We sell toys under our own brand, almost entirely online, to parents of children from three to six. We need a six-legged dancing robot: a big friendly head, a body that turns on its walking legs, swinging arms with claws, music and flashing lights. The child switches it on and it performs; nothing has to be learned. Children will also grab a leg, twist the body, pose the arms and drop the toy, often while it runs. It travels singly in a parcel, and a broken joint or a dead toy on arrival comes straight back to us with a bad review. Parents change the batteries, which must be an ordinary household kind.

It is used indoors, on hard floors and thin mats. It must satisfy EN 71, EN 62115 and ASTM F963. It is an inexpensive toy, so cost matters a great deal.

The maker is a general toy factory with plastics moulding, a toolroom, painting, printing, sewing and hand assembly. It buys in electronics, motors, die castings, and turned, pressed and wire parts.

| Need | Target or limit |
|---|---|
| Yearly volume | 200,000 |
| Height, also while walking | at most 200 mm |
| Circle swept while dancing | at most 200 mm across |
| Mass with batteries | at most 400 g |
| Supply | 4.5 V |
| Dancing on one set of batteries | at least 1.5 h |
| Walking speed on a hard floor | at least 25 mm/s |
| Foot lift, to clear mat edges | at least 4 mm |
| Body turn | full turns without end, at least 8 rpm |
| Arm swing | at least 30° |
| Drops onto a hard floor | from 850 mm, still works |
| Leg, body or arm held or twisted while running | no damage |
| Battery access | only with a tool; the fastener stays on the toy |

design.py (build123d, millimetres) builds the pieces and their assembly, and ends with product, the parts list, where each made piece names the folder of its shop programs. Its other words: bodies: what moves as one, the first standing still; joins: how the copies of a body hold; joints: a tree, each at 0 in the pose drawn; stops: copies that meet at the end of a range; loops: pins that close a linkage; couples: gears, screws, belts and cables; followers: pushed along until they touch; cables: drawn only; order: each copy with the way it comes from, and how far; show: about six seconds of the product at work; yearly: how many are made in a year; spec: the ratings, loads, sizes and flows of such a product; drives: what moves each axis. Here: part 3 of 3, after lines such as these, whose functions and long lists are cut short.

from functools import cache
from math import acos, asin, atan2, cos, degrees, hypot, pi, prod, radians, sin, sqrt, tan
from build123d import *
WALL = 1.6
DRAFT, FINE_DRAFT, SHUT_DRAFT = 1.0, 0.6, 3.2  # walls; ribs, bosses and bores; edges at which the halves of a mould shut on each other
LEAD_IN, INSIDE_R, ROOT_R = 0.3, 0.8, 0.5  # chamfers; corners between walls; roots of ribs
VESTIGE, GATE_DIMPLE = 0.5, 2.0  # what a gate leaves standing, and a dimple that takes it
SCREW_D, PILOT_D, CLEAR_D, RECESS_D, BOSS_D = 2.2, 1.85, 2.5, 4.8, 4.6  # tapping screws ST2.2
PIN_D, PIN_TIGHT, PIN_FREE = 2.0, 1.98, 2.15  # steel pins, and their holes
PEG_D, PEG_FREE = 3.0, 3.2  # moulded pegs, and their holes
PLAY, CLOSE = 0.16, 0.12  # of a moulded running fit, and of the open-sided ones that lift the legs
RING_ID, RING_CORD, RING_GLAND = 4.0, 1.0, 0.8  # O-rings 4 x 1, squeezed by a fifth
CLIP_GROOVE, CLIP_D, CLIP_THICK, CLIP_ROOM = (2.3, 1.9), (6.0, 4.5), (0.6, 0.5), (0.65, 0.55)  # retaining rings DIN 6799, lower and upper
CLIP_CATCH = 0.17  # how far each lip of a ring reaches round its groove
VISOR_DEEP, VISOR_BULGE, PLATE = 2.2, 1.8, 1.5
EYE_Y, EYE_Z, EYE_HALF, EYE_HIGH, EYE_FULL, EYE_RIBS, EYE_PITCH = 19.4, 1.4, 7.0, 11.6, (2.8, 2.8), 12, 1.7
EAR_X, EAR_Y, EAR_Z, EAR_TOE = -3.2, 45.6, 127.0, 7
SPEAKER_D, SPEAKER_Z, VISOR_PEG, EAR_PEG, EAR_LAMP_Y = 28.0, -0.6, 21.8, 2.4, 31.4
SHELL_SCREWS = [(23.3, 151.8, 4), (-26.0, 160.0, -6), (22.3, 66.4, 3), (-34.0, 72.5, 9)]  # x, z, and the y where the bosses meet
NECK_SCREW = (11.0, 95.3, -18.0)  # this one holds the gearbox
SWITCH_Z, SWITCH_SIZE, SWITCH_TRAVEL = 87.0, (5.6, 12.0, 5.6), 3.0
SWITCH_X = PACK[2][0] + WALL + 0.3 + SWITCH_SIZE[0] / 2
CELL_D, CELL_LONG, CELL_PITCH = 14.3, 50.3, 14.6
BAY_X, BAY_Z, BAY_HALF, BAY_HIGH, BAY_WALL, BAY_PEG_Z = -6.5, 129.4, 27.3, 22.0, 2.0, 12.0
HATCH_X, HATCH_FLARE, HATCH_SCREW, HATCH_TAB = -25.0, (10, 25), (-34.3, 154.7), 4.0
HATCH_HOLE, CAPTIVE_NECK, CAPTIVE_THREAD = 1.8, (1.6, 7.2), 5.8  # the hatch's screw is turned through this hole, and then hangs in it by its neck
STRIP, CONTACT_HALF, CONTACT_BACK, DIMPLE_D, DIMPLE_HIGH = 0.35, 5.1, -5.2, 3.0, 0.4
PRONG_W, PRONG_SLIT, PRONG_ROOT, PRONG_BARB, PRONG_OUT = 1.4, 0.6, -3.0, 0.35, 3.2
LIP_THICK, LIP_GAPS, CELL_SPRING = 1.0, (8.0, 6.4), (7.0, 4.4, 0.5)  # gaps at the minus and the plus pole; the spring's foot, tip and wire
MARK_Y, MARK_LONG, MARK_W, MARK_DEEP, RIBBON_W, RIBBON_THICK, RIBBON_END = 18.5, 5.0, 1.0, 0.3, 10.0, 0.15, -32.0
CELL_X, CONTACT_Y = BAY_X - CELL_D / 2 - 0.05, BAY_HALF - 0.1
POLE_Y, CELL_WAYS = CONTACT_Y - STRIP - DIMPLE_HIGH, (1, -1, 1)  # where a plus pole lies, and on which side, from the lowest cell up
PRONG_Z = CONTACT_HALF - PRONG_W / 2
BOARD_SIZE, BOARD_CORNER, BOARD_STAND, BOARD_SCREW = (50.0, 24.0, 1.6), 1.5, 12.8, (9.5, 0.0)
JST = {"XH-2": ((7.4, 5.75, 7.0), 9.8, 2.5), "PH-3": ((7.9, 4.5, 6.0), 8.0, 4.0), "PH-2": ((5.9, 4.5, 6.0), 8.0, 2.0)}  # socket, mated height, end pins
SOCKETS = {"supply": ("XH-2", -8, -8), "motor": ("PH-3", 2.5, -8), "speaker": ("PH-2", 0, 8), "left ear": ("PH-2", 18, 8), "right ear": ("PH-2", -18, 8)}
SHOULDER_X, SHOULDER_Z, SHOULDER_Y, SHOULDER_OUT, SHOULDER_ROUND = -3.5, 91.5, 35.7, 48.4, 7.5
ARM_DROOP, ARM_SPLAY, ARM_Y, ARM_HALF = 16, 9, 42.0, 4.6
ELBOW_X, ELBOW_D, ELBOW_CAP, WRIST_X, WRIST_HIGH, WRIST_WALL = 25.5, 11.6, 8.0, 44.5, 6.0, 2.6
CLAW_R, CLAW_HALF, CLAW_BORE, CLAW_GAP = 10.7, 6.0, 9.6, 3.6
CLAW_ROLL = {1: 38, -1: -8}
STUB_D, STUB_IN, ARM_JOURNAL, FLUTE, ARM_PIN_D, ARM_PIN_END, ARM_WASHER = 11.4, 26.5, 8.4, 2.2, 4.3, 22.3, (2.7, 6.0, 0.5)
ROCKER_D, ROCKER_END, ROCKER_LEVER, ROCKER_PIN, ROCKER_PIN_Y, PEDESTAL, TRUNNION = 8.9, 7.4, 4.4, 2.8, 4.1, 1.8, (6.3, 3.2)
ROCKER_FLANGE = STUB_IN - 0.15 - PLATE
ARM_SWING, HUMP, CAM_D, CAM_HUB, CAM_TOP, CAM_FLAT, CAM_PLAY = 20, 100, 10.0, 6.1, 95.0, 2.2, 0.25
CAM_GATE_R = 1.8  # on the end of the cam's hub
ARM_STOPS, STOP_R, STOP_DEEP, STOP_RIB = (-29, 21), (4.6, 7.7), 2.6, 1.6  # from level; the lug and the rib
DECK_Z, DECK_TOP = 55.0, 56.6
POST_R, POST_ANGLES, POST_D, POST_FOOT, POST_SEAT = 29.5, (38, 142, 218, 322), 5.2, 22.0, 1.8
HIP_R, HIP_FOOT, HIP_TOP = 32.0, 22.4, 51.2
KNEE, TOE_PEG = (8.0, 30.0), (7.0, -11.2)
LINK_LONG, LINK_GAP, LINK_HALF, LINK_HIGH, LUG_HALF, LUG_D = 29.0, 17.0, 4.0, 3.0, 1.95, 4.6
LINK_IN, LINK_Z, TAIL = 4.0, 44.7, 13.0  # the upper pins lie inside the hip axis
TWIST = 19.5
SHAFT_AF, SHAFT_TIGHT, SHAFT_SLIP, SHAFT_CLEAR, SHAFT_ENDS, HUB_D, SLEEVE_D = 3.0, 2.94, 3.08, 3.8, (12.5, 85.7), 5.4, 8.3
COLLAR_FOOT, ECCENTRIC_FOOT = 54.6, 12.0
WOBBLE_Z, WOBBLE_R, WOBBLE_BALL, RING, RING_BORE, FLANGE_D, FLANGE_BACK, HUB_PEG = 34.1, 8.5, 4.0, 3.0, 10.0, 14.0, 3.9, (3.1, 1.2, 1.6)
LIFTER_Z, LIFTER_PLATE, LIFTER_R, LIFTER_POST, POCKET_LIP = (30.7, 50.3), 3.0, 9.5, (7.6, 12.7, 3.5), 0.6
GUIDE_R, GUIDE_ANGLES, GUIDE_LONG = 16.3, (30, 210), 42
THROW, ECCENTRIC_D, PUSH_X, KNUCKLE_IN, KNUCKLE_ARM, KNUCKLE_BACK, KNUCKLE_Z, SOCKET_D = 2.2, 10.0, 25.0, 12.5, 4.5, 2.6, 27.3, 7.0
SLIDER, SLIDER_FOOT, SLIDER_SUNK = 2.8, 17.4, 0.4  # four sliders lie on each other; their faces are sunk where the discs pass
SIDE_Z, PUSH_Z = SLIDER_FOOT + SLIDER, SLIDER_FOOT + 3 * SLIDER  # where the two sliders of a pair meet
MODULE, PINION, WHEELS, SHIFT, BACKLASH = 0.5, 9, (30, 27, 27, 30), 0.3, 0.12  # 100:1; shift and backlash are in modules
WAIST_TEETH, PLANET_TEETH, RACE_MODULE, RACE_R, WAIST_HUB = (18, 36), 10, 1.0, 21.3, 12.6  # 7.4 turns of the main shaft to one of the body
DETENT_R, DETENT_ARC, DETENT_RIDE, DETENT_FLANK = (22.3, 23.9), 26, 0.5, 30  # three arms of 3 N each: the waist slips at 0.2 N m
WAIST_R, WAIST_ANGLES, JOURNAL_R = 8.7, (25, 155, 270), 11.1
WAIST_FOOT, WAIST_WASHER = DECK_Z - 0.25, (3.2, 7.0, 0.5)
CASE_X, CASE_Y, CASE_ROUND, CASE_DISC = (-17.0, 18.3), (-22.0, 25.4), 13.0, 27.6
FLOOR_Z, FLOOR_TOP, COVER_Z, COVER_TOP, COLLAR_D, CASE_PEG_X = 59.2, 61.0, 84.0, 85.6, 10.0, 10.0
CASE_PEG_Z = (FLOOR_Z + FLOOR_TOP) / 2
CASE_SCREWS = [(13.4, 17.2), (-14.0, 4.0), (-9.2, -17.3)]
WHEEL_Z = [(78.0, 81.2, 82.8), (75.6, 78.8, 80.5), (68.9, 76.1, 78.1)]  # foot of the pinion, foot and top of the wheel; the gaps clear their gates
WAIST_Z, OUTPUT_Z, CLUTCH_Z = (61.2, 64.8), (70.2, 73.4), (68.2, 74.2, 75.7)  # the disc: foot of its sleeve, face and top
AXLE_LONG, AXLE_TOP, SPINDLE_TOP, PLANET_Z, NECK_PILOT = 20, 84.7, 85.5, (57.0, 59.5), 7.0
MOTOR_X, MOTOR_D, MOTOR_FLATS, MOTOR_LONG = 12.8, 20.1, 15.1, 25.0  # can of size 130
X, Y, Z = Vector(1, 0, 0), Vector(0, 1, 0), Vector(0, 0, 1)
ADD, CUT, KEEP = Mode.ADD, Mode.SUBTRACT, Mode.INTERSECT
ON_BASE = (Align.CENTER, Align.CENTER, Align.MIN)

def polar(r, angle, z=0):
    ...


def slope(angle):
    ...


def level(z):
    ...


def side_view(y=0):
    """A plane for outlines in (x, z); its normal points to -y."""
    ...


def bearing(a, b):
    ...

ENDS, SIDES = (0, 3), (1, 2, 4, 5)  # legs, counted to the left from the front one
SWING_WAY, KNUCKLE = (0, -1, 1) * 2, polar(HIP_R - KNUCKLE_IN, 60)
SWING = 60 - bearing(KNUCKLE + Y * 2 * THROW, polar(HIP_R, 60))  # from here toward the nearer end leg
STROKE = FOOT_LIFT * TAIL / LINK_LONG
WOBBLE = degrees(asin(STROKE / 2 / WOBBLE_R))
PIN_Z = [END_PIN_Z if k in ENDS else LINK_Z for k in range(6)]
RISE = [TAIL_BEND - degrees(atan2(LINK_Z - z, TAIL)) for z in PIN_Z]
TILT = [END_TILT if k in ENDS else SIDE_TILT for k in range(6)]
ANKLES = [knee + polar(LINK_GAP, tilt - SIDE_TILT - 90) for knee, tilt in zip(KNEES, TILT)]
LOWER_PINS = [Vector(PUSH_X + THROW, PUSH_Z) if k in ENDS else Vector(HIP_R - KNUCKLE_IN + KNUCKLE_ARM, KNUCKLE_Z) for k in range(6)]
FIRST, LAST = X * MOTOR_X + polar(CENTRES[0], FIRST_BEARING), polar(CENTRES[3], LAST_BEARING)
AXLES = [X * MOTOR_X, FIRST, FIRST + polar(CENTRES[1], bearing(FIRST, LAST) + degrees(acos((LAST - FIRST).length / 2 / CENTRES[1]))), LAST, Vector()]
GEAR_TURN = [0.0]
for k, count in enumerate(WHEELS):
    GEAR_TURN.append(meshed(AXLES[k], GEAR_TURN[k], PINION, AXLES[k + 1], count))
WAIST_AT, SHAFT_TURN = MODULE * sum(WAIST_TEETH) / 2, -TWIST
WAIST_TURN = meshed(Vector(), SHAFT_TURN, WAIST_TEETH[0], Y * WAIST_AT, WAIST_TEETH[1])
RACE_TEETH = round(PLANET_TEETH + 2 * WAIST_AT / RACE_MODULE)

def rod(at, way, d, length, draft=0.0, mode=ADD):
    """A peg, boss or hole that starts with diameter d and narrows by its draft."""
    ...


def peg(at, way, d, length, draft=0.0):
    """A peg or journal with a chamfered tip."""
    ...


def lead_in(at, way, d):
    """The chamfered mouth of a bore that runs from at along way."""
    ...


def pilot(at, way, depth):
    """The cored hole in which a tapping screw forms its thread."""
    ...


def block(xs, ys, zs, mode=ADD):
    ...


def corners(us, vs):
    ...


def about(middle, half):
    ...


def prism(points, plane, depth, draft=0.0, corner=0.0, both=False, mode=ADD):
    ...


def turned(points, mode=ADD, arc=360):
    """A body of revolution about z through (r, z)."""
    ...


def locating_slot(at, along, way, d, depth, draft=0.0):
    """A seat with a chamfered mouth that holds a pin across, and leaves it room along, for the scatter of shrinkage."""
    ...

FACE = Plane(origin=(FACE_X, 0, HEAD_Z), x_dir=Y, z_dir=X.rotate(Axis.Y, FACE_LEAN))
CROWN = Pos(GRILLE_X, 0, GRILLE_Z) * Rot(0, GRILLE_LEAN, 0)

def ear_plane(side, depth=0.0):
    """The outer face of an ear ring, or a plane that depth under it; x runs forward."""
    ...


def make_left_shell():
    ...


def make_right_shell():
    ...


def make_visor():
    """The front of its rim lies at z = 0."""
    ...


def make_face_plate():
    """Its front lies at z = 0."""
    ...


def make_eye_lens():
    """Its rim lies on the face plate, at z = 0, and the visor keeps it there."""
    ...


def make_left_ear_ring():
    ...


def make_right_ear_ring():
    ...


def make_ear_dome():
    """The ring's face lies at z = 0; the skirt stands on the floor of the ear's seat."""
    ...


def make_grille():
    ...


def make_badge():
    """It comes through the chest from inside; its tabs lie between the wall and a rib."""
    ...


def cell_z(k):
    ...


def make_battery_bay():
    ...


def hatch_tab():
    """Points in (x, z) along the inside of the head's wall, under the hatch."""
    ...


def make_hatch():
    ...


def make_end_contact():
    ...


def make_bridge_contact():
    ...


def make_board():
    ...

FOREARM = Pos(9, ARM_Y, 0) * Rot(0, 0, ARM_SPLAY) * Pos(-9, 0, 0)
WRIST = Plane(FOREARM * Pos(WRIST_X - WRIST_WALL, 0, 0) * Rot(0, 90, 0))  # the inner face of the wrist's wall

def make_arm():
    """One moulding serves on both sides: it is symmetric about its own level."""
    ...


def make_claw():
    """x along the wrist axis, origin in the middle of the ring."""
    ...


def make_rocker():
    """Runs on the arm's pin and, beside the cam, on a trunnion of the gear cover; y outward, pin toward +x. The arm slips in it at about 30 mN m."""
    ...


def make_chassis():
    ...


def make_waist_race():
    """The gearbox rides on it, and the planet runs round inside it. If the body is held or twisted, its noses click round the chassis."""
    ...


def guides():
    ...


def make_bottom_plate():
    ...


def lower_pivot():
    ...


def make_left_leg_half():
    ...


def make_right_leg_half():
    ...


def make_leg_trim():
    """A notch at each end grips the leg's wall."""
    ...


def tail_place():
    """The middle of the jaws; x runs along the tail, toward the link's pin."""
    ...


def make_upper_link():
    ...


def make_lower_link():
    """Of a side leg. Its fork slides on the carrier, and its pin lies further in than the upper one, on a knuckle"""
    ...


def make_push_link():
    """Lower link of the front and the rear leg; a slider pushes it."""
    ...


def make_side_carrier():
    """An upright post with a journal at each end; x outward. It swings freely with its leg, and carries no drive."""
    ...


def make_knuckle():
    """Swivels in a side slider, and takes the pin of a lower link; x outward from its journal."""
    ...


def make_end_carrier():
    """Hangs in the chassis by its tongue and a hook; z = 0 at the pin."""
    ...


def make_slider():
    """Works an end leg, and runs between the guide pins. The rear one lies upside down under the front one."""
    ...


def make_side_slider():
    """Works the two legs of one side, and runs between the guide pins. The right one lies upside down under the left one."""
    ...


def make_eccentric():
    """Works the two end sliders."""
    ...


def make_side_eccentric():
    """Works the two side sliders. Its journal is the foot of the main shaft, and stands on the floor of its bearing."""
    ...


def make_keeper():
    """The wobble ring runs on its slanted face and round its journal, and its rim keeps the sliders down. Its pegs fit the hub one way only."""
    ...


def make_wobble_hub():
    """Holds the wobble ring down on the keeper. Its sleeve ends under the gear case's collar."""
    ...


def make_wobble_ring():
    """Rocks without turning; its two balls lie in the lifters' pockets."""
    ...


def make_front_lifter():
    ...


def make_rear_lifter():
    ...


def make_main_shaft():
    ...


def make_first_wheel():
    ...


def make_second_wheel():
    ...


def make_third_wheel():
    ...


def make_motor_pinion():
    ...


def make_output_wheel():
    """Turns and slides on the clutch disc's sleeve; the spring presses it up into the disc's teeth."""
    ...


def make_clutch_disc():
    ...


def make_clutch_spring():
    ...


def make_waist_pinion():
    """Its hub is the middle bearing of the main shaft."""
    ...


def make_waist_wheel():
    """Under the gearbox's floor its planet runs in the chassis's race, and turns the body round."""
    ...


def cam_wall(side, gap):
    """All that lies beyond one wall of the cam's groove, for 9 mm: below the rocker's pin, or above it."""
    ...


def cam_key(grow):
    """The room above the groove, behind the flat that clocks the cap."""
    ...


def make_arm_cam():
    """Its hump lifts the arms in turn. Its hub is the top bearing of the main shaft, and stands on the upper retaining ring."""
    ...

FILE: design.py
def make_cam_cap():
    """Closes the cam's groove from above, so that a rocker is held both ways and its arm slips both ways."""
    top = CAM_TOP + WALL
    with BuildPart() as lid:
        add(cam_wall(1, ROCKER_PIN / 2 + CAM_PLAY))
        rod((0, 0, CAM_TOP), Z, CAM_D + 1, WALL)
        rod((0, 0, top), -Z, CAM_D, 9, FINE_DRAFT, mode=KEEP)
        with BuildPart(mode=CUT):
            rod((0, 0, CAM_TOP), -Z, CAM_HUB + 0.05, 9, -FINE_DRAFT)
            add(cam_key(0.05), mode=CUT)
        with BuildPart():
            rod((0, 0, CAM_TOP), -Z, CAM_HUB + 0.6, 9)
            add(cam_key(0.05), mode=KEEP)
        rod((0, 0, top), -Z, CLEAR_D, WALL, mode=CUT)
        rod((CAM_GATE_R, 0, CAM_TOP), Z, GATE_DIMPLE, VESTIGE, 10, mode=CUT)  # over the cam's gate
    return lid.part


def make_gear_case():
    with BuildPart() as case:
        prism(corners(CASE_X, (CASE_Y[0], CASE_Y[1] - 0.1)), level(FLOOR_TOP), COVER_Z - FLOOR_TOP, 0.7, CASE_ROUND)
        prism(corners((CASE_X[0] + 1.7, CASE_X[1] - 1.7), (CASE_Y[0] + 1.7, CASE_Y[1] - 1.8)), level(FLOOR_TOP), COVER_Z - FLOOR_TOP, -0.7,
              CASE_ROUND - 1.7, mode=CUT)
        for x, y in CASE_SCREWS:
            rod((x, y, COVER_Z), -Z, BOSS_D, COVER_Z - FLOOR_TOP, -FINE_DRAFT)
        upright = case.edges().filter_by(GeomType.BSPLINE).filter_by_position(Axis.Z, FLOOR_TOP + 1, COVER_Z - 1)
        fillet([e for e in upright if any(hypot(e.center().X - x, e.center().Y - y) < BOSS_D / 2 + 0.3 for x, y in CASE_SCREWS)], INSIDE_R + 0.2)
        rod((0, 0, FLOOR_Z), Z, 2 * CASE_DISC, FLOOR_TOP - FLOOR_Z)
        fillet(case.edges().filter_by_position(Axis.Z, *about(FLOOR_TOP, 0.1)).sort_by(SortBy.LENGTH)[:-1], INSIDE_R)
        block(about(0, CASE_DISC), about(0, CASE_Y[1]), (FLOOR_Z, COVER_Z), mode=KEEP)
        for at, (foot, _, _) in zip(AXLES[1:4], WHEEL_Z):
            rod(at + Z * (foot - 0.05), -Z, 4.2, foot - FLOOR_TOP, -FINE_DRAFT)
            fillet(case.edges(Select.NEW).filter_by_position(Axis.Z, *about(FLOOR_TOP, 0.1)), INSIDE_R)
            rod(at + Z * (AXLE_TOP - AXLE_LONG), Z, PIN_TIGHT, 3, mode=CUT)
            rod(at + Z * (AXLE_TOP - AXLE_LONG + 2.8), Z, PIN_D, 11, -FINE_DRAFT, mode=CUT)
            rod(at + Z * FLOOR_Z, Z, 2.2, AXLE_TOP - AXLE_LONG - FLOOR_Z - 1.2, FINE_DRAFT, mode=CUT)
        for x, y in CASE_SCREWS:
            pilot((x, y, COVER_Z), -Z, 8)
            rod((x, y, FLOOR_Z), Z, 2.6, COVER_Z - FLOOR_Z - 9.2, FINE_DRAFT, mode=CUT)
        with BuildPart():  # the waist turns on this journal, which is open round the planet and under the axles
            rod((0, 0, FLOOR_Z), -Z, 2 * JOURNAL_R + 0.05, FLOOR_Z - WAIST_FOOT, FINE_DRAFT)
            rod((0, 0, FLOOR_Z), -Z, 2 * JOURNAL_R - 3, FLOOR_Z - WAIST_FOOT, -FINE_DRAFT, mode=CUT)
            for at, d in ((Y * WAIST_AT, WAIST_HUB + 4), (FIRST, 5), (LAST, 4.4)):
                rod(at + Z * FLOOR_Z, -Z, d, FLOOR_Z - WAIST_FOOT, -FINE_DRAFT, mode=CUT)
        rod((0, 0, FLOOR_Z), -Z, COLLAR_D, FLOOR_Z - COLLAR_FOOT, FINE_DRAFT)  # middle bearing of the main shaft
        fillet([e for e in case.edges().filter_by(GeomType.CIRCLE) if e.arc_center == Z * FLOOR_Z and abs(2 * e.radius - COLLAR_D) < 0.1], ROOT_R)
        rod((0, 0, FLOOR_TOP), -Z, 7.0 + PLAY, FLOOR_TOP - COLLAR_FOOT, DRAFT, mode=CUT)
        rod((0, WAIST_AT, FLOOR_Z), Z, WAIST_HUB + PLAY, FLOOR_TOP - FLOOR_Z, mode=CUT)
        for angle in WAIST_ANGLES:  # washers on these reach under the deck
            rod(polar(WAIST_R, angle, FLOOR_Z), -Z, BOSS_D, FLOOR_Z - WAIST_FOOT, DRAFT)
            rod(polar(WAIST_R, angle, FLOOR_TOP), Z, BOSS_D, 1.4)
            pilot(polar(WAIST_R, angle, WAIST_FOOT), Z, 6.7)
        for side in (-1, 1):
            for end in (-1, 1):
                peg((end * CASE_PEG_X, side * (CASE_Y[1] - 1.5), CASE_PEG_Z), Y * side, PEG_D, 4.7)
    return case.part


def motor_outline(z, play=0.0):
    with BuildSketch(level(z)) as sketch:
        Circle(MOTOR_D / 2 + play)
        Rectangle(MOTOR_FLATS + 2 * play, MOTOR_D + 4 * play, mode=KEEP)
    return sketch.sketch


def make_gear_cover():
    x, z, y = NECK_SCREW
    with BuildPart() as cover:
        prism(corners((CASE_X[0] + 0.2, CASE_X[1] - 0.2), (CASE_Y[0] + 0.2, CASE_Y[1] - 0.3)), level(COVER_Z), WALL, corner=CASE_ROUND - 0.2)
        with BuildPart():  # cradle of the motor
            rod((MOTOR_X, 0, COVER_TOP), Z, MOTOR_D + 3.3, 14, FINE_DRAFT)
            rod((MOTOR_X, 0, COVER_TOP), Z, MOTOR_D + 0.1, 14, -FINE_DRAFT, mode=CUT)
            prism(corners((MOTOR_X - 5.5, MOTOR_X + 3.2), about(0, 15)), level(COVER_TOP), 14, DRAFT, mode=KEEP)
        for side in (-1, 1):  # keys against the motor's flat
            prism(corners((MOTOR_X - MOTOR_FLATS / 2 - 1.5, MOTOR_X - MOTOR_FLATS / 2 - 0.1), (side * 4.0, side * 6.4)), level(COVER_TOP), 4,
                  FINE_DRAFT)
        prism(corners(about(x, 2.25), (y, -MOTOR_D / 2 - 0.9)), level(COVER_TOP), z + 2.4 - COVER_TOP, FINE_DRAFT)  # takes a screw of the right shell
        rod((x, y, z), Y, PILOT_D, NECK_PILOT, mode=CUT)
        for side in (-1, 1):  # a trunnion for each rocker
            (d, long), y = TRUNNION, ROCKER_END - 0.1
            prism(corners((SHOULDER_X - 4.2, SHOULDER_X + 2.6), (side * (y - PEDESTAL), side * y)), level(COVER_TOP), SHOULDER_Z + d / 2 + 0.4 - COVER_TOP,
                  FINE_DRAFT)
            peg((SHOULDER_X, side * (y - 0.1), SHOULDER_Z), Y * side, d, long + 0.1, FINE_DRAFT)
            rod((SHOULDER_X, side * (y + long), SHOULDER_Z), Y * -side, d - 2.8, long, DRAFT, mode=CUT)
        with BuildPart():  # keeps the main shaft down by its clutch disc
            rod((0, 0, COVER_Z), -Z, 9.6, COVER_Z - CLUTCH_Z[2] - PLAY, FINE_DRAFT)
            rod((0, 0, COVER_Z), -Z, HUB_D + 0.6, 9, -FINE_DRAFT, mode=CUT)
            prism(corners(about(0, 6), (1.5, 6)), level(COVER_Z), -9, FINE_DRAFT, mode=KEEP)
        rod(AXLES[1] + Z * COVER_Z, -Z, 4.2, 0.9)
        for before, at, (_, _, top) in zip(AXLES[1:], AXLES[2:4], WHEEL_Z[1:]):
            rod(at + Z * COVER_Z, -Z, 4.2, 0.9)
            rod(at + (at - before).normalized() * 2.4 + Z * COVER_Z, -Z, 2.2, COVER_Z - top - 0.3, DRAFT)  # keeps the wheel down
        # The first axle locates the cover and the last one clocks it, in a slot; the second stands free in its hole
        mouth, deep = Z * (COVER_Z - 0.9), AXLE_TOP + 0.05 - COVER_Z + 0.9
        for at, d in ((FIRST, PIN_D + 0.05), (AXLES[2], PIN_D + 0.2)):
            rod(at + mouth, Z, d, deep, mode=CUT)
            lead_in(at + mouth, Z, d)
        locating_slot(LAST + mouth, LAST - FIRST, Z, PIN_D + 0.05, deep)
        for at, d in [((0, 0), HUB_D - 0.05), ((0, WAIST_AT), PIN_FREE), ((MOTOR_X, 0), 6.25), *((at, CLEAR_D) for at in CASE_SCREWS)]:
            rod((*at, COVER_Z), Z, d, WALL, mode=CUT)
    return cover.part


# Bought parts

def make_motor():
    """Flat can of size 130; its face at z = 0, the shaft downward."""
    with BuildPart() as motor:
        extrude(motor_outline(0), MOTOR_LONG)
        rod((0, 0, 0), -Z, 6.15, 1.7)
        rod((0, 0, MOTOR_LONG), Z, 10.0, 2.3)
        block((-MOTOR_FLATS / 2 - 1.4, 0), about(0, 4.25), (MOTOR_LONG - 4.8, MOTOR_LONG))  # terminals
        rod((0, 0, -2), Z, PIN_D + 0.05, MOTOR_LONG + 2, mode=CUT)
    return motor.part


def make_motor_shaft():
    with BuildPart() as shaft:
        rod((0, 0, -10), Z, PIN_D, MOTOR_LONG + 9.95)
    return shaft.part


def make_speaker():
    with BuildPart() as speaker:
        turned([(0, -0.8), (SPEAKER_D / 2 - 1.4, -0.8), (SPEAKER_D / 2 - 1.4, 0), (SPEAKER_D / 2, 0), (SPEAKER_D / 2, -2.2), (8, -3.2), (7, -5.2),
                (0, -5.2)])
    return speaker.part


def make_switch():
    """Slide switch; the knob stands out toward -x."""
    with BuildPart() as switch:
        Box(*SWITCH_SIZE)
        block((-SWITCH_SIZE[0], -0.8), about(0, SWITCH_TRAVEL / 2 + 1.5), about(0, 1.55), mode=CUT)
        for y in (-3, 0, 3):
            block((0, SWITCH_SIZE[0] / 2 + 3), about(y, 0.25), about(0, 0.9))
    return switch.part


def make_switch_knob():
    with BuildPart() as knob:
        block((-SWITCH_SIZE[0] / 2 - 4.6, -0.8), about(0, 1.5), about(0, 1.5))
    return knob.part


def make_cell():
    with BuildPart() as cell:
        Cylinder(CELL_D / 2, CELL_LONG - 1.2, align=ON_BASE)
        chamfer(cell.edges().filter_by(GeomType.CIRCLE), 0.4)
        Cylinder(2.55, CELL_LONG, align=ON_BASE)
    return cell.part


def make_cell_spring():
    foot, tip, wire = CELL_SPRING
    long = POLE_Y + CONTACT_Y - STRIP - CELL_LONG
    with BuildPart() as spring:
        turned([(foot / 2 - wire, 0), (foot / 2, 0), (foot / 2, wire), (tip / 2, long), (tip / 2 - wire, long), (tip / 2 - wire, long - wire)])
    return spring.part


def make_ribbon():
    """Glued to the bay's floor at its upper end; it passes behind the cells and out along the lower wall."""
    low, x = BAY_Z - BAY_HIGH, BAY_X + 0.05
    out = low - (BAY_X - RIBBON_END) * slope(FINE_DRAFT)
    with BuildPart() as ribbon:
        prism([(x, BAY_Z + BAY_HIGH - 0.2), (x, low + RIBBON_THICK), (RIBBON_END, out + RIBBON_THICK), (RIBBON_END, out), (x + RIBBON_THICK, low),
               (x + RIBBON_THICK, BAY_Z + BAY_HIGH - 0.2)], side_view(), RIBBON_W / 2, both=True)
    return ribbon.part


def make_lamp():
    with BuildPart() as lamp:
        Cylinder(2.5, 8.6, align=ON_BASE)
        fillet(lamp.edges().sort_by(Axis.Z)[-1], 2.4)
        Cylinder(2.9, 1, align=ON_BASE)
        block(about(0, 1.5), about(0, 0.25), (-4, 0))
    return lamp.part


def make_connector(kind):
    """A socket with its keyed plug; it stands on the board at z = 0."""
    (long, wide, high), mated, _ = JST[kind]
    with BuildPart() as connector:
        Box(long, wide, high, align=ON_BASE)
        Box(long - 1.1, wide - 1.2, mated, align=ON_BASE)
        block(about(0, 0.6), (0, wide / 2), (high, mated))
    return connector.part


def make_screw(long, neck=None):
    """neck: the diameter and the length of a plain waist under the head."""
    shank = [(SCREW_D / 2, -neck[1]), (neck[0] / 2, -neck[1]), (neck[0] / 2, 0)] if neck else [(SCREW_D / 2, 0)]
    with BuildPart() as screw:
        turned([(0, -long), (0.2, -long), (SCREW_D / 2, 1.76 - long), *shank, (2.1, 0), (2.1, 1.06), (1.4, 1.83), (0, 1.83)])
        for a, b in ((1.1, 0.25), (0.25, 1.1)):
            block(about(0, a), about(0, b), (0.9, 2), mode=CUT)
    return screw.part


def make_pin(long):
    with BuildPart() as pin:
        Cylinder(PIN_D / 2, long, align=ON_BASE)
        chamfer(pin.edges().filter_by(GeomType.CIRCLE), 0.2)
    return pin.part


def make_washer(bore, outside, thick):
    with BuildPart() as washer:
        Cylinder(outside / 2, thick, align=ON_BASE)
        Cylinder(bore / 2, thick, align=ON_BASE, mode=CUT)
    return washer.part


def make_o_ring():
    with BuildPart() as ring:
        Torus((RING_ID + RING_CORD) / 2, RING_CORD / 2)
    return ring.part


def make_retaining_ring(k):
    """The lower ring (0) or the upper one (1)."""
    gap = CLIP_GROOVE[k] / 2 - CLIP_CATCH
    half = [(0, gap), (0.7, gap), (CLIP_D[k] / 2 + 0.15, gap + 0.22)]
    with BuildPart() as ring:
        Cylinder(CLIP_D[k] / 2, CLIP_THICK[k], align=ON_BASE)
        Cylinder(CLIP_GROOVE[k] / 2, CLIP_THICK[k], align=ON_BASE, mode=CUT)
        prism(half + [(x, -y) for x, y in half[::-1]], Plane.XY, CLIP_THICK[k], mode=CUT)
    return ring.part

# Where everything stands

CHASSIS = Rot(0, 0, -TWIST)
PLATE_AT = Location(FACE.offset(-VISOR_DEEP))
BOARD_AT = PLATE_AT * Pos(0, EYE_Z, -BOARD_STAND - BOARD_SIZE[2])
SOCKET_AT = {name: BOARD_AT * Pos(x, y) * Rot(180, 0, 0) for name, (_, x, y) in SOCKETS.items()}
LEGS = ["front", "front left", "rear left", "rear", "rear right", "front right"]
HIPS = [CHASSIS * Rot(0, 0, 60 * k) * Pos(HIP_R, 0, 0) for k in range(6)]
UPPER = [hip * Pos(-LINK_IN, 0, PIN_Z[k]) * Rot(0, -RISE[k], 0) for k, hip in enumerate(HIPS)]
SHELLS = [link * Pos(LINK_LONG, 0, 0) * Rot(0, RISE[k] - TILT[k], 0) * Pos(-KNEE[0], 0, -KNEE[1]) for k, link in enumerate(UPPER)]
SLIDERS = [CHASSIS * Pos(0, 0, PUSH_Z) * Rot(0, turn, 0) * Pos(THROW, 0, 0) for turn in (0, 180)]
SIDE_SLIDERS = [CHASSIS * Pos(0, 0, SIDE_Z) * Rot(0, 0, 90) * Rot(0, turn, 0) * Pos(-THROW, 0, 0) for turn in (0, 180)]
LOWER = [hip * Pos(pin.X - HIP_R, 0, pin.Y) * Rot(0, -bearing(pin, ankle), 0) for hip, pin, ankle in zip(HIPS, LOWER_PINS, ANKLES)]
RAILS = [hip * Pos(-LINK_IN - TAIL, 0, LINK_Z) for hip in HIPS]
WOBBLE_AT = CHASSIS * Pos(0, 0, WOBBLE_Z) * Rot(-WOBBLE, 0, 0)
ARMS = [Pos(SHOULDER_X, 0, SHOULDER_Z) * Rot(0, ARM_DROOP, 0) * Rot(turn, 0, 0) for turn in (0, 180)]
WRISTS = [arm * FOREARM * Pos(WRIST_X + CLAW_R + 0.1, 0, 0) for arm in ARMS]


def facing(at, way):
    return Location(Plane(origin=at, z_dir=way))


def contact_at(side, z):
    return Location(Plane(origin=(CELL_X, side * CONTACT_Y, z), x_dir=X, z_dir=Y * -side))


if __name__ == "__main__":
    arm, claw, rocker, dome, lens, lamp, cell = make_arm(), make_claw(), make_rocker(), make_ear_dome(), make_eye_lens(), make_lamp(), make_cell()
    left_half, right_half, trim = make_left_leg_half(), make_right_leg_half(), make_leg_trim()
    upper_link, lower_link, push_link = make_upper_link(), make_lower_link(), make_push_link()
    side_carrier, end_carrier = make_side_carrier(), make_end_carrier()
    slider, side_slider, knuckle = make_slider(), make_side_slider(), make_knuckle()
    end_contact, bridge_contact, cell_spring = make_end_contact(), make_bridge_contact(), make_cell_spring()
    screw, short_screw, connector, o_ring = make_screw(8), make_screw(6.5), make_connector("PH-2"), make_o_ring()
    waist_washer, arm_washer = make_washer(*WAIST_WASHER), make_washer(*ARM_WASHER)
    link_pin, guide_pin, axle = make_pin(2 * LINK_HALF), make_pin(GUIDE_LONG), make_pin(AXLE_LONG)
    assembly = Compound(children=[
        CHASSIS * make_chassis(),  # Chassis-1
        CHASSIS * make_bottom_plate(),  # Bottom plate-1
        CHASSIS * Rot(0, 0, -DETENT_ARC) * make_waist_race(),  # Waist race-1
        *[CHASSIS * Pos(at + Z * (DECK_TOP - GUIDE_LONG)) * guide_pin for at in guides()],  # Guide pin
        *[CHASSIS * facing(polar(POST_R, a, POST_FOOT - WALL), -Z) * screw for a in POST_ANGLES],  # Plate screw
        *[at * left_half for at in SHELLS],  # Left leg half
        *[at * right_half for at in SHELLS],  # Right leg half
        *[at * trim for at in SHELLS],  # Leg trim
        *[at * upper_link for at in UPPER],  # Upper link
        *[LOWER[k] * lower_link for k in SIDES],  # Lower link
        *[LOWER[k] * push_link for k in ENDS],  # Push link
        *[HIPS[k] * side_carrier for k in SIDES],  # Side carrier
        *[HIPS[k] * Pos(-KNUCKLE_IN, 0, 0) * knuckle for k in SIDES],  # Knuckle
        *[HIPS[k] * Pos(0, 0, PIN_Z[k]) * end_carrier for k in ENDS],  # End carrier
        *[at * facing((0, -LINK_HALF, 0), Y) * link_pin for at in UPPER + LOWER],  # Link pin
        *[at * slider for at in SLIDERS],  # Slider
        *[at * side_slider for at in SIDE_SLIDERS],  # Side slider
        CHASSIS * make_front_lifter(),  # Front lifter-1
        CHASSIS * make_rear_lifter(),  # Rear lifter-1
        CHASSIS * make_main_shaft(),  # Main shaft-1
        CHASSIS * Pos(0, 0, COLLAR_FOOT - CLIP_THICK[0]) * make_retaining_ring(0),  # Lower retaining ring-1
        CHASSIS * Pos(0, 0, CLUTCH_Z[2]) * make_retaining_ring(1),  # Retaining ring-1
        CHASSIS * make_eccentric(),  # Eccentric-1
        CHASSIS * make_side_eccentric(),  # Side eccentric-1
        CHASSIS * make_keeper(),  # Keeper-1
        CHASSIS * make_wobble_hub(),  # Wobble hub-1
        WOBBLE_AT * make_wobble_ring(),  # Wobble ring-1
        CHASSIS * make_waist_pinion(),  # Waist pinion-1
        Pos(0, 0, WAIST_Z[1]) * make_clutch_spring(),  # Clutch spring-1
        CHASSIS * make_clutch_disc(),  # Clutch disc-1
        Rot(0, 0, GEAR_TURN[4]) * make_output_wheel(),  # Output wheel-1
        Location() * make_arm_cam(),  # Arm cam-1
        Location() * make_cam_cap(),  # Cam cap-1
        Pos(0, 0, CAM_TOP + WALL) * short_screw,  # Cam screw-1
        Pos(0, WAIST_AT, 0) * Rot(0, 0, WAIST_TURN) * make_waist_wheel(),  # Waist wheel-1
        Pos(AXLES[1] + Z * WHEEL_Z[0][0]) * Rot(0, 0, GEAR_TURN[1]) * make_first_wheel(),  # First wheel-1
        Pos(AXLES[2] + Z * WHEEL_Z[1][0]) * Rot(0, 0, GEAR_TURN[2]) * make_second_wheel(),  # Second wheel-1
        Pos(AXLES[3] + Z * WHEEL_Z[2][0]) * Rot(0, 0, GEAR_TURN[3]) * make_third_wheel(),  # Third wheel-1
        *[Pos(at + Z * (AXLE_TOP - AXLE_LONG)) * axle for at in AXLES[1:4]],  # Axle
        Pos(MOTOR_X, 0, WHEEL_Z[0][1] - 1) * make_motor_pinion(),  # Motor pinion-1
        Pos(MOTOR_X, 0, COVER_TOP) * make_motor(),  # Motor-1
        Pos(MOTOR_X, 0, COVER_TOP) * make_motor_shaft(),  # Motor shaft-1
        Location() * make_gear_case(),  # Gear case-1
        Location() * make_gear_cover(),  # Gear cover-1
        *[Pos(x, y, COVER_TOP) * screw for x, y in CASE_SCREWS],  # Cover screw
        *[facing(polar(WAIST_R, a, WAIST_FOOT), -Z) * waist_washer for a in WAIST_ANGLES],  # Waist washer
        *[facing(polar(WAIST_R, a, WAIST_FOOT - WAIST_WASHER[2]), -Z) * short_screw for a in WAIST_ANGLES],  # Waist screw
        Location() * make_left_shell(),  # Left shell-1
        Location() * make_right_shell(),  # Right shell-1
        *[facing((x, y - WALL, z), -Y) * screw for x, z, y in [*SHELL_SCREWS, NECK_SCREW]],  # Shell screw
        Location(FACE) * make_visor(),  # Visor-1
        PLATE_AT * make_face_plate(),  # Face plate-1
        *[PLATE_AT * Pos(side * EYE_Y, EYE_Z, 0) * lens for side in (1, -1)],  # Eye lens
        BOARD_AT * make_board(),  # Board-1
        *[BOARD_AT * facing((side * BOARD_SCREW[0], side * BOARD_SCREW[1], 0), -Z) * screw for side in (1, -1)],  # Board screw
        *[BOARD_AT * Pos(side * EYE_Y, 0, BOARD_SIZE[2] + 4) * lamp for side in (1, -1)],  # Eye lamp
        SOCKET_AT["supply"] * make_connector("XH-2"),  # Supply connector-1
        SOCKET_AT["motor"] * make_connector("PH-3"),  # Motor connector-1
        *[SOCKET_AT[name] * connector for name in ("speaker", "left ear", "right ear")],  # Connector
        Location() * make_left_ear_ring(),  # Left ear ring-1
        Location() * make_right_ear_ring(),  # Right ear ring-1
        *[Location(ear_plane(side)) * dome for side in (1, -1)],  # Ear dome
        *[Location(Plane(origin=(EAR_X, side * EAR_LAMP_Y, EAR_Z), x_dir=X, z_dir=Y * side)) * lamp for side in (1, -1)],  # Ear lamp
        CROWN * make_grille(),  # Grille-1
        CROWN * Pos(0, 0, SPEAKER_Z) * make_speaker(),  # Speaker-1
        Location() * make_badge(),  # Badge-1
        Pos(SWITCH_X, 0, SWITCH_Z) * make_switch(),  # Switch-1
        Pos(SWITCH_X, -SWITCH_TRAVEL / 2, SWITCH_Z) * make_switch_knob(),  # Switch knob-1
        Location() * make_battery_bay(),  # Battery bay-1
        *[contact_at(side, cell_z(1 + side)) * end_contact for side in (1, -1)],  # End contact
        *[contact_at(side, cell_z(1 - side / 2)) * bridge_contact for side in (1, -1)],  # Bridge contact
        *[facing((CELL_X, side * (STRIP - CONTACT_Y), cell_z(k)), Y * side) * cell_spring for k, side in enumerate(CELL_WAYS)],  # Cell spring
        *[facing((CELL_X, side * (POLE_Y - CELL_LONG), cell_z(k)), Y * side) * cell for k, side in enumerate(CELL_WAYS)],  # Cell
        Location() * make_ribbon(),  # Ribbon-1
        Location() * make_hatch(),  # Hatch-1
        facing((HATCH_SCREW[0] - WALL, 0, HATCH_SCREW[1]), -X) * make_screw(CAPTIVE_NECK[1] + CAPTIVE_THREAD, CAPTIVE_NECK),  # Hatch screw-1
        *[at * arm for at in ARMS],  # Arm
        *[at * rocker for at in ARMS],  # Rocker
        *[at * facing((0, ROCKER_FLANGE + PLATE - 0.85 * RING_CORD, 0), Y) * o_ring for at in ARMS],  # Shoulder ring
        *[at * facing((0, ARM_PIN_END, 0), -Y) * arm_washer for at in ARMS],  # Arm washer
        *[at * facing((0, ARM_PIN_END - ARM_WASHER[2], 0), -Y) * screw for at in ARMS],  # Arm screw
        *[at * Location(WRIST.offset(-RING_GLAND / 2)) * o_ring for at in ARMS],  # Wrist ring
        *[at * Rot(90 + CLAW_ROLL[side], 0, 0) * claw for at, side in zip(WRISTS, (1, -1))],  # Claw
    ])


def spot(place, x=0.0, y=0.0, z=0.0):
    return list((place * Pos(x, y, z)).position)


def way(place, direction):
    return list((place * Pos(direction)).position - place.position)


def copies(name, *numbers):
    return [f"{name}-{n}" for n in numbers]


def hinge(name, on, moves, at, axis, reach=None, **more):
    return {"name": name, "type": "hinge", "on": on, "moves": moves, "at": list(at), "axis": list(axis), **({"range": reach} if reach else {}),
            **more}


def put(what, side=None, travel=None, **more):
    return {"put": [what] if isinstance(what, str) else what, **({"from": list(side), "travel": travel} if side is not None else {}), **more}


def moulded(material, finish, *names):
    return {name: {"folder": name.lower().replace(" ", "_"), "material": material, "finish": finish} for name in names}


def bought(what, *names, **more):
    return {name: {"bought": what, **more} for name in names}


WHITE, BLACK, NATURAL = "#e4e2de plastic", "#161616 plastic", "#efeee6 plastic"
CARRIER = {k: f"Side carrier-{n + 1}" for n, k in enumerate(SIDES)} | {k: f"End carrier-{n + 1}" for n, k in enumerate(ENDS)}
LOWER_LINK = {k: f"Lower link-{n + 1}" for n, k in enumerate(SIDES)} | {k: f"Push link-{n + 1}" for n, k in enumerate(ENDS)}

KNUCKLE_OF = {k: f"Knuckle-{n + 1}" for n, k in enumerate(SIDES)}
SLIDER_OF = ["front slider", "left slider", "left slider", "rear slider", "right slider", "right slider"]
LIFTERS = ("front lifter", "rear lifter")
GEARS = ["rotor", "first wheel", "second wheel", "third wheel", "main shaft"]
MESHES = [("Motor pinion-1", "First wheel-1"), ("First wheel-1", "Second wheel-1"), ("Second wheel-1", "Third wheel-1"),
          ("Third wheel-1", "Output wheel-1")]
HANDS = ("left", "right")
SHAFT_RINGS = ("Lower retaining ring-1", "Retaining ring-1")
CONNECTORS = ["Supply connector-1", "Motor connector-1", *copies("Connector", 1, 2, 3)]
SPRUNG = ("End contact-2", "Bridge contact-1", "Bridge contact-2")  # the contacts at the minus poles, from the lowest cell up

bodies = {
    # The waist race stands still until the waist slips; then its arms bend and it clicks round
    "chassis": ["Chassis-1", "Bottom plate-1", "Waist race-1", *copies("Guide pin", 1, 2, 3, 4), *copies("Plate screw", 1, 2, 3, 4),
                *copies("End carrier", 1, 2)],
    "body": [*(f"{name}-1" for name in ("Gear case", "Gear cover", "Motor", "Left shell", "Right shell", "Visor", "Face plate", "Board",
                                        "Left ear ring", "Right ear ring", "Grille", "Speaker", "Badge", "Switch", "Battery bay", "Hatch",
                                        "Hatch screw", "Ribbon")),
             *(c for name in ("Eye lens", "Board screw", "Eye lamp", "Ear dome", "Ear lamp", "End contact", "Bridge contact")
               for c in copies(name, 1, 2)),
             *(c for name in ("Axle", "Cover screw", "Waist washer", "Waist screw", "Cell", "Cell spring") for c in copies(name, 1, 2, 3)),
             *copies("Shell screw", 1, 2, 3, 4, 5), *CONNECTORS],
    # The output wheel turns with the shaft until the clutch slips; then it sinks against its spring and ratchets round
    "main shaft": [*(f"{name}-1" for name in ("Main shaft", "Side eccentric", "Eccentric", "Keeper", "Wobble hub", "Waist pinion", "Clutch spring",
                                              "Clutch disc", "Output wheel", "Arm cam", "Cam cap", "Cam screw")), *SHAFT_RINGS],
    "rotor": ["Motor shaft-1", "Motor pinion-1"], "first wheel": ["First wheel-1"], "second wheel": ["Second wheel-1"],
    "third wheel": ["Third wheel-1"],
    "waist wheel": ["Waist wheel-1"], "wobble ring": ["Wobble ring-1"], "knob": ["Switch knob-1"],
    "front slider": ["Slider-1"], "rear slider": ["Slider-2"], "left slider": ["Side slider-1"], "right slider": ["Side slider-2"],
    "front lifter": ["Front lifter-1"], "rear lifter": ["Rear lifter-1"],
}
joints = [
    hinge("waist", "chassis", "body", (0, 0, DECK_TOP), Z),
    *(hinge(name, "body", name, at + Z * OUTPUT_Z[1], Z) for name, at in zip(GEARS, AXLES)),
    hinge("waist wheel", "body", "waist wheel", (0, WAIST_AT, FLOOR_TOP), Z),
    hinge("wobble ring", "main shaft", "wobble ring", spot(WOBBLE_AT), way(WOBBLE_AT, Z)),
    {"name": "switch", "type": "slide", "on": "body", "moves": "knob", "at": [SWITCH_X, 0, SWITCH_Z], "axis": list(Y), "range": [0, SWITCH_TRAVEL],
     "holds_by": ["Switch-1", "Switch knob-1"]},
]
loops, followers, stops = [], [], []
for n, (end, hand, lift) in enumerate(zip(("front", "rear"), HANDS, LIFTERS), 1):
    for name, at, reach in ((f"{end} slider", SLIDERS[n - 1], [-2 * THROW, 0]), (f"{hand} slider", SIDE_SLIDERS[n - 1], [0, 2 * THROW])):
        joints.append({"name": name, "type": "slide", "on": "chassis", "moves": name, "at": spot(at), "axis": way(at, X), "range": reach})
        loops.append({"type": "slot", "between": [name, "main shaft"], "at": spot(at, 0, 0, SLIDER / 2), "axis": list(Z), "along": way(at, Y)})
    slip = [stop + ARM_DROOP for stop in ARM_STOPS]
    joints += [
        {"name": lift, "type": "slide", "on": "chassis", "moves": lift, "at": spot(CHASSIS * Pos(guides()[n - 1]), z=sum(LIFTER_Z) / 2), "axis": list(Z),
         "range": list(about(0, STROKE / 2))},
        hinge(f"{hand} shoulder", "body", f"{hand} rocker", spot(ARMS[n - 1], 0, ROCKER_END + 1.5), -Y, list(about(ARM_DROOP, ARM_SWING))),
        hinge(f"{hand} arm slip", f"{hand} rocker", f"{hand} arm", spot(ARMS[n - 1], 0, ARM_PIN_END + 1.5), -Y, slip,
              holds_by=[f"Shoulder ring-{n}", f"Rocker-{n}"]),
        hinge(f"{hand} wrist", f"{hand} arm", f"{hand} claw", spot(WRISTS[n - 1], -CLAW_R - WRIST_WALL / 2), way(WRISTS[n - 1], X),
              holds_by=[f"Wrist ring-{n}", f"Arm-{n}"]),
    ]
    bodies |= {f"{hand} rocker": [f"Rocker-{n}"], f"{hand} arm": [f"{name}-{n}" for name in ("Arm", "Shoulder ring", "Arm washer", "Arm screw")],
               f"{hand} claw": [f"Claw-{n}", f"Wrist ring-{n}"]}
    loops.append({"type": "slot", "between": [lift, "wobble ring"], "at": spot(CHASSIS, WOBBLE_R * (3 - 2 * n), 0, WOBBLE_Z),
                  "axis": way(CHASSIS, Y), "along": way(CHASSIS, X)})
    followers.append({"joint": f"{hand} shoulder", "between": [f"Rocker-{n}", "Arm cam-1"], "toward": -1})
    stops += [{"joint": f"{hand} arm slip", "at": at, "between": [f"Arm-{n}", f"{hand.title()} shell-1"]} for at in slip]
for k, leg in enumerate(LEGS):
    across, root, base = way(HIPS[k], -Y), "chassis" if k in ENDS else f"{leg} hip", SLIDER_OF[k] if k in ENDS else f"{leg} knuckle"
    bodies |= {f"{leg} upper link": [f"Upper link-{k + 1}", f"Link pin-{k + 1}"], f"{leg} lower link": [LOWER_LINK[k], f"Link pin-{k + 7}"],
               f"{leg} leg": [f"{name}-{k + 1}" for name in ("Left leg half", "Right leg half", "Leg trim")]}
    if k in SIDES:
        bodies |= {root: [CARRIER[k]], base: [KNUCKLE_OF[k]]}
        swing = sorted([0, SWING_WAY[k] * SWING])
        joints += [hinge(f"{leg} swing", "chassis", root, spot(HIPS[k], z=LINK_Z), Z, swing),
                   hinge(base, SLIDER_OF[k], base, spot(HIPS[k], -KNUCKLE_IN, 0, SIDE_Z), Z, swing)]
        loops.append({"type": "slot", "between": [LIFTERS[k % 2], f"{leg} upper link"], "at": spot(RAILS[k]), "axis": way(HIPS[k], X),
                      "along": way(HIPS[k] * Rot(0, 0, SWING_WAY[k] * SWING / 2), Y)})
    else:
        loops.append({"type": "slot", "between": [f"{leg} upper link", LIFTERS[k % 2]], "at": spot(RAILS[k]), "axis": across,
                      "along": way(UPPER[k] * tail_place(), X)})
    joints += [
        hinge(f"{leg} lift", root, f"{leg} upper link", spot(UPPER[k]), across, [-8, 8]),
        hinge(f"{leg} knee", f"{leg} upper link", f"{leg} leg", spot(UPPER[k], LINK_LONG), across, [-20, 6] if k in ENDS else [-6, 19]),
        hinge(f"{leg} lower link", base, f"{leg} lower link", spot(LOWER[k]), across, [-8, 8]),
    ]
    for y in about(0, LINK_HALF) if k in SIDES else [0]:  # a side leg is swung by the two ends of the eye
        loops.append({"between": [f"{leg} lower link", f"{leg} leg"], "at": spot(SHELLS[k], lower_pivot()[0], y, lower_pivot()[1]), "axis": across})

joins = [
    # The hexagon carries the torque. These three are pressed on while both ends of the shaft are free; the leg drive only slips on
    *([part, "Main shaft-1", "press"] for part in ("Waist pinion-1", "Clutch disc-1", "Arm cam-1")), ["Keeper-1", "Wobble hub-1", "press"],
    *([ring, "Main shaft-1", "snap"] for ring in SHAFT_RINGS),
    ["Motor pinion-1", "Motor shaft-1", "press"], *([pin, "Chassis-1", "press"] for pin in copies("Guide pin", 1, 2, 3, 4)),
    *([f"Link pin-{k + first}", link_name, "press"] for k in range(6) for first, link_name in ((1, f"Upper link-{k + 1}"), (7, LOWER_LINK[k]))),
    *([axle, "Gear case-1", "press"] for axle in copies("Axle", 1, 2, 3)),  # and shut in by the cover
    *([carrier, "Chassis-1", "snap"] for carrier in copies("End carrier", 1, 2)),
    *([f"Left leg half-{k + 1}", f"Right leg half-{k + 1}", "snap"] for k in range(6)),
    *([f"Claw-{n}", f"Arm-{n}", "snap"] for n in (1, 2)),
    *([strip, "Battery bay-1", "snap"] for strip in copies("End contact", 1, 2) + copies("Bridge contact", 1, 2)),
    *([f"Cell spring-{n}", strip, "solder"] for n, strip in enumerate(SPRUNG, 1)),
    *([part, "Board-1", "solder"] for part in copies("Eye lamp", 1, 2) + CONNECTORS),
    *([part, f"{hand} shell-1", "glue"] for n, hand in ((1, "Left"), (2, "Right")) for part in (f"{hand} ear ring-1", f"Ear lamp-{n}")),
    ["Speaker-1", "Grille-1", "glue"], ["Ribbon-1", "Battery bay-1", "glue"],
]


def group(name, *steps):
    return {"group": name, "steps": list(steps)}


def leg_group(k):
    """The upper link is pinned to the carrier, a side leg's lower link to its knuckle, and the leg's halves snap over their outer eyes."""
    left, right = way(HIPS[k], Y), way(HIPS[k], -Y)
    steps = [put(CARRIER[k]), put(f"Upper link-{k + 1}", -Z if k in ENDS else Z, 20), put(f"Link pin-{k + 1}", left, 10)]
    if k in SIDES:
        steps += [put(LOWER_LINK[k], -Z, 20), put(KNUCKLE_OF[k], -Z, 15), put(f"Link pin-{k + 7}", left, 10)]
    steps += [put(f"Left leg half-{k + 1}", left, 20), *[put(LOWER_LINK[k], right, 14)] * (k in ENDS), put(f"Leg trim-{k + 1}", right, 14),
              put(f"Right leg half-{k + 1}", right, 20)]
    return group(LEGS[k], *steps)


def side_leg_step(k):
    """The leg goes into its hip swung aside; swung back, its jaws run onto the rail."""
    turn = -SWING_WAY[k] * 10.5
    return put(f"@{LEGS[k]}", path=[[0, 0, -4.2], way(HIPS[k] * Rot(0, 0, turn), X * 30)], turn={"at": spot(HIPS[k]), "axis": list(Z), "angle": turn})


def shell_steps(n, hand, side):
    forward = way(ARMS[n - 1] * FOREARM, -Y)
    return [group(f"{hand} claw", put(f"Claw-{n}"), put(f"Wrist ring-{n}", in_place="threaded")),  # stretched over the head of the stem
            group(f"{hand} arm", put(f"Arm-{n}"), put(f"@{hand} claw", forward, 12), put(f"Shoulder ring-{n}", Y * -side, 8)),
            group(f"{hand} side", put(f"{hand} shell-1"), put([f"Ear lamp-{n}", f"Rocker-{n}"], Y * -side, 45), put(f"Ear dome-{n}", Y * side, 20),
                  put(f"{hand} ear ring-1", Y * side, 25),
                  put(f"@{hand} arm", Y * side, 22), put(f"Arm washer-{n}", Y * -side, 40), put(f"Arm screw-{n}", Y * -side, 40))]


order = [
    group("shaft", put("Main shaft-1"), put(SHAFT_RINGS[0], way(CHASSIS, -X), 6),
          *(put(f"{name}-1", Z, 40) for name in ("Waist pinion", "Clutch spring", "Output wheel", "Clutch disc")),
          put(SHAFT_RINGS[1], way(CHASSIS, -X), 10)),
    group("motor", put(["Motor-1", "Motor shaft-1"]), put("Motor pinion-1", -Z, 10)),
    *shell_steps(1, "Left", 1), *shell_steps(2, "Right", -1),
    group("board", put("Board-1"), put(copies("Eye lamp", 1, 2), FACE.z_dir, 10), put(CONNECTORS, -FACE.z_dir, 10)),
    group("face", put("Face plate-1"), put(copies("Eye lens", 1, 2), FACE.z_dir, 10), put("Visor-1", FACE.z_dir, 10), put("@board", -FACE.z_dir, 20),
          put(copies("Board screw", 1, 2), -FACE.z_dir, 20)),
    *(group(strip, put(strip), put(f"Cell spring-{n}", Y * side, 6)) for n, (strip, side) in enumerate(zip(SPRUNG, CELL_WAYS), 1)),
    group("bay", put("Battery bay-1"), *(put(strip, -X, 50) for strip in ("End contact-1", *(f"@{strip}" for strip in SPRUNG))),
          put("Ribbon-1", -X, 50)),
    group("crown", put("Grille-1"), put("Speaker-1", way(CROWN, -Z), 12)),
    group("body", put("Gear case-1"), put(copies("Axle", 1, 2, 3), Z, 25), put("Waist wheel-1", Z, 40), put("@shaft", Z, 80),
          *(put(f"{name}-1", Z, 40) for name in ("Third wheel", "Second wheel", "First wheel", "Gear cover")),
          put(copies("Cover screw", 1, 2, 3), Z, 20), put("Arm cam-1", Z, 25), put("Cam cap-1", Z, 10), put("Cam screw-1", Z, 10),
          put("@motor", Z, 30), put("@Left side", Y, 70),
          *(put(name, -Y, 90) for name in ("@face", "@bay", "@crown", ["Switch-1", "Switch knob-1"])),
          put("Badge-1", path=[[0, -2.1, 0], [30, 0, 0]]),
          put("@Right side", -Y, 90), put(copies("Shell screw", 1, 2, 3, 4, 5), -Y, 60)),
    *(leg_group(k) for k in range(6)),
    *(group(lift, put(f"{lift.capitalize()}-1"), put(f"@{LEGS[k]}", way(HIPS[k], X), 12)) for lift, k in zip(LIFTERS, ENDS)),
    put("Chassis-1"), put(copies("Guide pin", 1, 2, 3, 4), Z, 45), put("Waist race-1", Z, 15), put("@body", Z, 80),
    put(copies("Waist washer", 1, 2, 3), -Z, 45), put(copies("Waist screw", 1, 2, 3), -Z, 45),
    # The robot now lies upturned, and the leg drive drops onto shaft and guide pins piece by piece
    *(put(f"@{lift}", -Z, 50) for lift in LIFTERS), put("Wobble hub-1", -Z, 45),
    put("Wobble ring-1", path=[way(CHASSIS, Y * -2.85), [0, 0, -30]]),
    *(put(name, -Z, 30) for name in ("Keeper-1", "Slider-1", "Eccentric-1", "Slider-2")),
    put(copies("Link pin", *(k + 7 for k in ENDS)), way(CHASSIS, Y), 9), *(side_leg_step(k) for k in SIDES),
    *(put(name, -Z, 30) for name in ("Side slider-1", "Side eccentric-1", "Side slider-2", "Bottom plate-1")),
    put(copies("Plate screw", 1, 2, 3, 4), -Z, 25),
    *(put(cell, -X, 55) for cell in copies("Cell", 1, 2, 3)),
    put("Hatch-1", (-1, 0, 0.35), 30, turn={"at": [hatch_tab()[1][0], 0, hatch_tab()[1][1] - 0.4], "axis": list(-Y), "angle": 10}),
    put("Hatch screw-1", -X, 25),
]


def lead(socket, pin, colour, *points):
    """A wire, 28 AWG, from the first (1) or the last (2) pin of a plug on the board; each point is a place and a direction."""
    _, mated, span = JST[SOCKETS[socket][0]]
    start = (spot(SOCKET_AT[socket], (pin - 1.5) * span, 0, mated), -FACE.z_dir)
    return wire(colour, start, *points)


def wire(colour, *points):
    return {"d": 0.9, "finish": f"{colour} plastic", "through": [["body", list(at), list(Vector(to).normalized())] for at, to in points]}


PRONG_X, SWITCH_PIN_X, TERMINAL_X = BAY_X + PLATE + PRONG_OUT, SWITCH_X + SWITCH_SIZE[0] / 2 + 3, MOTOR_X - MOTOR_FLATS / 2 - 1.4
EAR_LOOP = [  # x, y, z, and the way on
    (6, 22, 147, 1, 1), (6, 30, 145, 0, -1), (6, 31, 120, 0, -1), (4, 22, 111, -1, 0), (1, 11, 119, 0, 1), (-2, 19, 127, 1, 0),
]
# One rail: three AA cells, 4.5 V, 0.6 A running and 1.3 A at stall, by the slide switch (the only stop) and the supply plug
# to a 0.75 A resettable fuse and a MOSFET that blocks reversed cells. From the board: the motor by a MOSFET bridge, 4 A, which the
# voice chip reverses; the speaker by a transistor, 0.2 A; each ear lamp by a resistor, 15 mA. No wire crosses a joint.
cables = [
    wire("red", ((PRONG_X, CONTACT_Y, cell_z(2) - PRONG_Z), X), ((2, 20, 128), (0, -1, -2)), ((-1, 15, 106), (-1, 0, -2)),
         ((-16, 10, 99), (-3, -1, -1)), ((SWITCH_PIN_X, SWITCH_TRAVEL, SWITCH_Z), -X)),
    lead("supply", 1, "red", ((-1, -12, 108), (-1, 0, -2)), ((-16, -10, 99), (-3, 0, -1)), ((SWITCH_PIN_X, 0, SWITCH_Z), -X)),
    lead("supply", 2, "black", ((3, -16, 122), -Y), ((PRONG_X, -CONTACT_Y, cell_z(0) + PRONG_Z), -X)),
    *(lead("motor", pin, colour, ((0, y, 113), -Z), ((TERMINAL_X, y, COVER_TOP + MOTOR_LONG - 2.4), X))
      for pin, colour, y in ((1, "yellow", -1), (2, "blue", 3))),
    *(lead("speaker", pin, "white", ((3, y, 148), Z), (spot(CROWN, 4, y, SPEAKER_Z - 5.2), Z)) for pin, y in ((1, -2), (2, 2))),
    # The ear leads are 100 mm long and lie in a loop: they are plugged in while face and right shell still lie beside the left shell
    *(lead(f"{hand} ear", pin, colour, *(((x + dx, side * y, z), (0, side * dy, dz)) for x, y, z, dy, dz in EAR_LOOP),
           ((EAR_X + dx, side * (EAR_LAMP_Y - 4), EAR_Z), Y * side))
      for hand, side in zip(HANDS, (1, -1)) for pin, colour, dx in ((1, "orange", 1.2), (2, "black", -1.2))),
]

product = {
    "name": "Six-legged dancing toy robot",
    "yearly": 200000,
    "pieces": {
        **moulded("ABS", WHITE, "Left shell", "Right shell", "Hatch", "Battery bay", "Arm", "Left leg half", "Right leg half", "Side carrier",
                  "Gear case", "Gear cover"),
        **moulded("ABS", BLACK, "Chassis", "Bottom plate", "Upper link", "Lower link", "Push link", "End carrier", "Leg trim", "Claw", "Face plate",
                  "Grille", "Badge", "Left ear ring", "Right ear ring"),
        **moulded("PC", "clear", "Visor"),
        **moulded("PS", "clear", "Eye lens", "Ear dome"),
        **moulded("acetal (POM)", NATURAL, "Rocker", "Motor pinion", "Second wheel", "Output wheel", "Waist pinion", "Clutch disc"),
        **moulded("acetal (POM)", BLACK, "Slider", "Side slider", "Front lifter", "Rear lifter", "Wobble ring", "Waist race"),
        **moulded("PA6", NATURAL, "First wheel", "Third wheel", "Waist wheel", "Arm cam", "Cam cap"),
        **moulded("PA6", BLACK, "Eccentric", "Side eccentric", "Keeper", "Wobble hub", "Knuckle"),
        "Main shaft": {"folder": "main_shaft", "material": "free-cutting steel 11SMnPb30", "finish": "nickel"},
        "Clutch spring": {"folder": "clutch_spring", "material": "stainless steel 304", "finish": "stainless steel"},
        # The contacts are flat plates; the conical spring at each minus pole presses its cell onto the plate at the plus pole with 3.5 N
        "End contact": {"folder": "end_contact", "material": "phosphor bronze", "finish": "nickel"},
        "Bridge contact": {"folder": "bridge_contact", "material": "phosphor bronze", "finish": "nickel"},
        "Board": {"folder": "board", "material": "FR4", "finish": "green"},
        **bought("TAPPING 2.2x8", "Plate screw", "Cover screw", "Shell screw", "Board screw", "Arm screw"),
        **bought("TAPPING 2.2x6.5", "Waist screw", "Cam screw"),
        **bought("captive tapping screw ST2.2 x 13 with a 1.6 neck", "Hatch screw", finish="nickel", material="steel", grams=0.4,
                 threads=[{"male": True, "d": SCREW_D, "pitch": -0.8, "from": [0, 0, -CAPTIVE_NECK[1]], "to": [0, 0, -CAPTIVE_NECK[1] - CAPTIVE_THREAD]}]),
        **bought("ISO7089 M3", "Waist washer"),
        **bought("ISO7089 M2.5", "Arm washer"),
        **bought("ORING 4x1", "Shoulder ring", "Wrist ring"),
        **bought("DIN6799 1.9", "Retaining ring"),
        **bought("DIN6799 2.3", "Lower retaining ring"),
        **bought("ISO2338 2x20", "Axle"),
        **bought("knurled pin 2 x 8", "Link pin", finish="nickel", material="steel", grams=0.2),
        **bought("pin 2 x 42 with a knurled end", "Guide pin", finish="nickel", material="steel", grams=1.0),
        **bought("CELL AA", "Cell"),
        **bought("conical battery spring for AA, 8 long free, 1 solid, 0.7 N/mm", "Cell spring", finish="nickel", material="steel", grams=0.1),
        **bought("pull ribbon 10 x 70, woven polyester", "Ribbon", finish="red cloth", material="cloth", grams=0.1),
        **bought("LED 5", "Eye lamp", "Ear lamp"),
        **bought("DC motor, flat can 130 with a knurled shaft, 1.5 to 4.5 V 1 W", "Motor", finish="zinc steel", material="steel", grams=16),
        **bought("DC motor, flat can 130 with a knurled shaft, 1.5 to 4.5 V 1 W", "Motor shaft", finish="steel", material="steel", grams=0.9),
        **bought("JST XH socket and plug, 2 pins, 3 A", "Supply connector", finish="white plastic", material="PA6", grams=0.4),
        **bought("JST PH socket and plug, 3 pins, 2 A", "Motor connector", finish="white plastic", material="PA6", grams=0.3),
        **bought("JST PH socket and plug, 2 pins, 2 A", "Connector", finish="white plastic", material="PA6", grams=0.2),
        **bought("speaker 28 mm, 8 ohm 0.25 W", "Speaker", finish="zinc steel", material="steel", grams=5),
        **bought("slide switch 1P2T, 6 V 1 A", "Switch", finish="zinc steel", material="steel", grams=0.8),
        **bought("slide switch 1P2T, 6 V 1 A", "Switch knob", finish="black plastic", material="PA6", grams=0.1),
    },
    "bodies": bodies,
    "joins": joins,
    "joints": joints,
    "loops": loops,
    "followers": followers,
    "stops": stops,
    "couples": [
        *({"follows": GEARS[k], "drive": GEARS[k + 1], "ratio": -WHEELS[k] / PINION, "between": list(MESHES[k])} for k in (3, 2, 1, 0)),
        {"follows": "waist wheel", "drive": "main shaft", "ratio": -WAIST_TEETH[0] / WAIST_TEETH[1], "between": ["Waist wheel-1", "Waist pinion-1"]},
        {"follows": "waist", "drive": "waist wheel", "ratio": -PLANET_TEETH / RACE_TEETH, "between": ["Waist race-1", "Waist wheel-1"]},
    ],
    # It walks about 24 mm a turn, always on three feet or more; the tripod that steps down raises the chassis by 4 mm, less its play.
    # 0.76 mN m at best efficiency, through 100:1 at 65 %. Greased, legs, waist and arms ask about 35 mN m; the clutch slips at the peak
    "drives": [{"joint": "main shaft", "by": ["Motor-1", "Motor shaft-1"], "rated": 0.049, "peak": 0.105, "speed": 480}],
    "cables": cables,
    "order": order,
    "show": [{"move": {"switch": SWITCH_TRAVEL}, "seconds": 0.4}, {"light": True, "seconds": 0.4},
             {"move": {"main shaft": 1440}, "seconds": 3, "steady": True}, {"move": {"main shaft": 0}, "seconds": 3, "steady": True}],
    "spec": {"grams": 340, "size": [None, None, 170], "volts": 4.5},
}
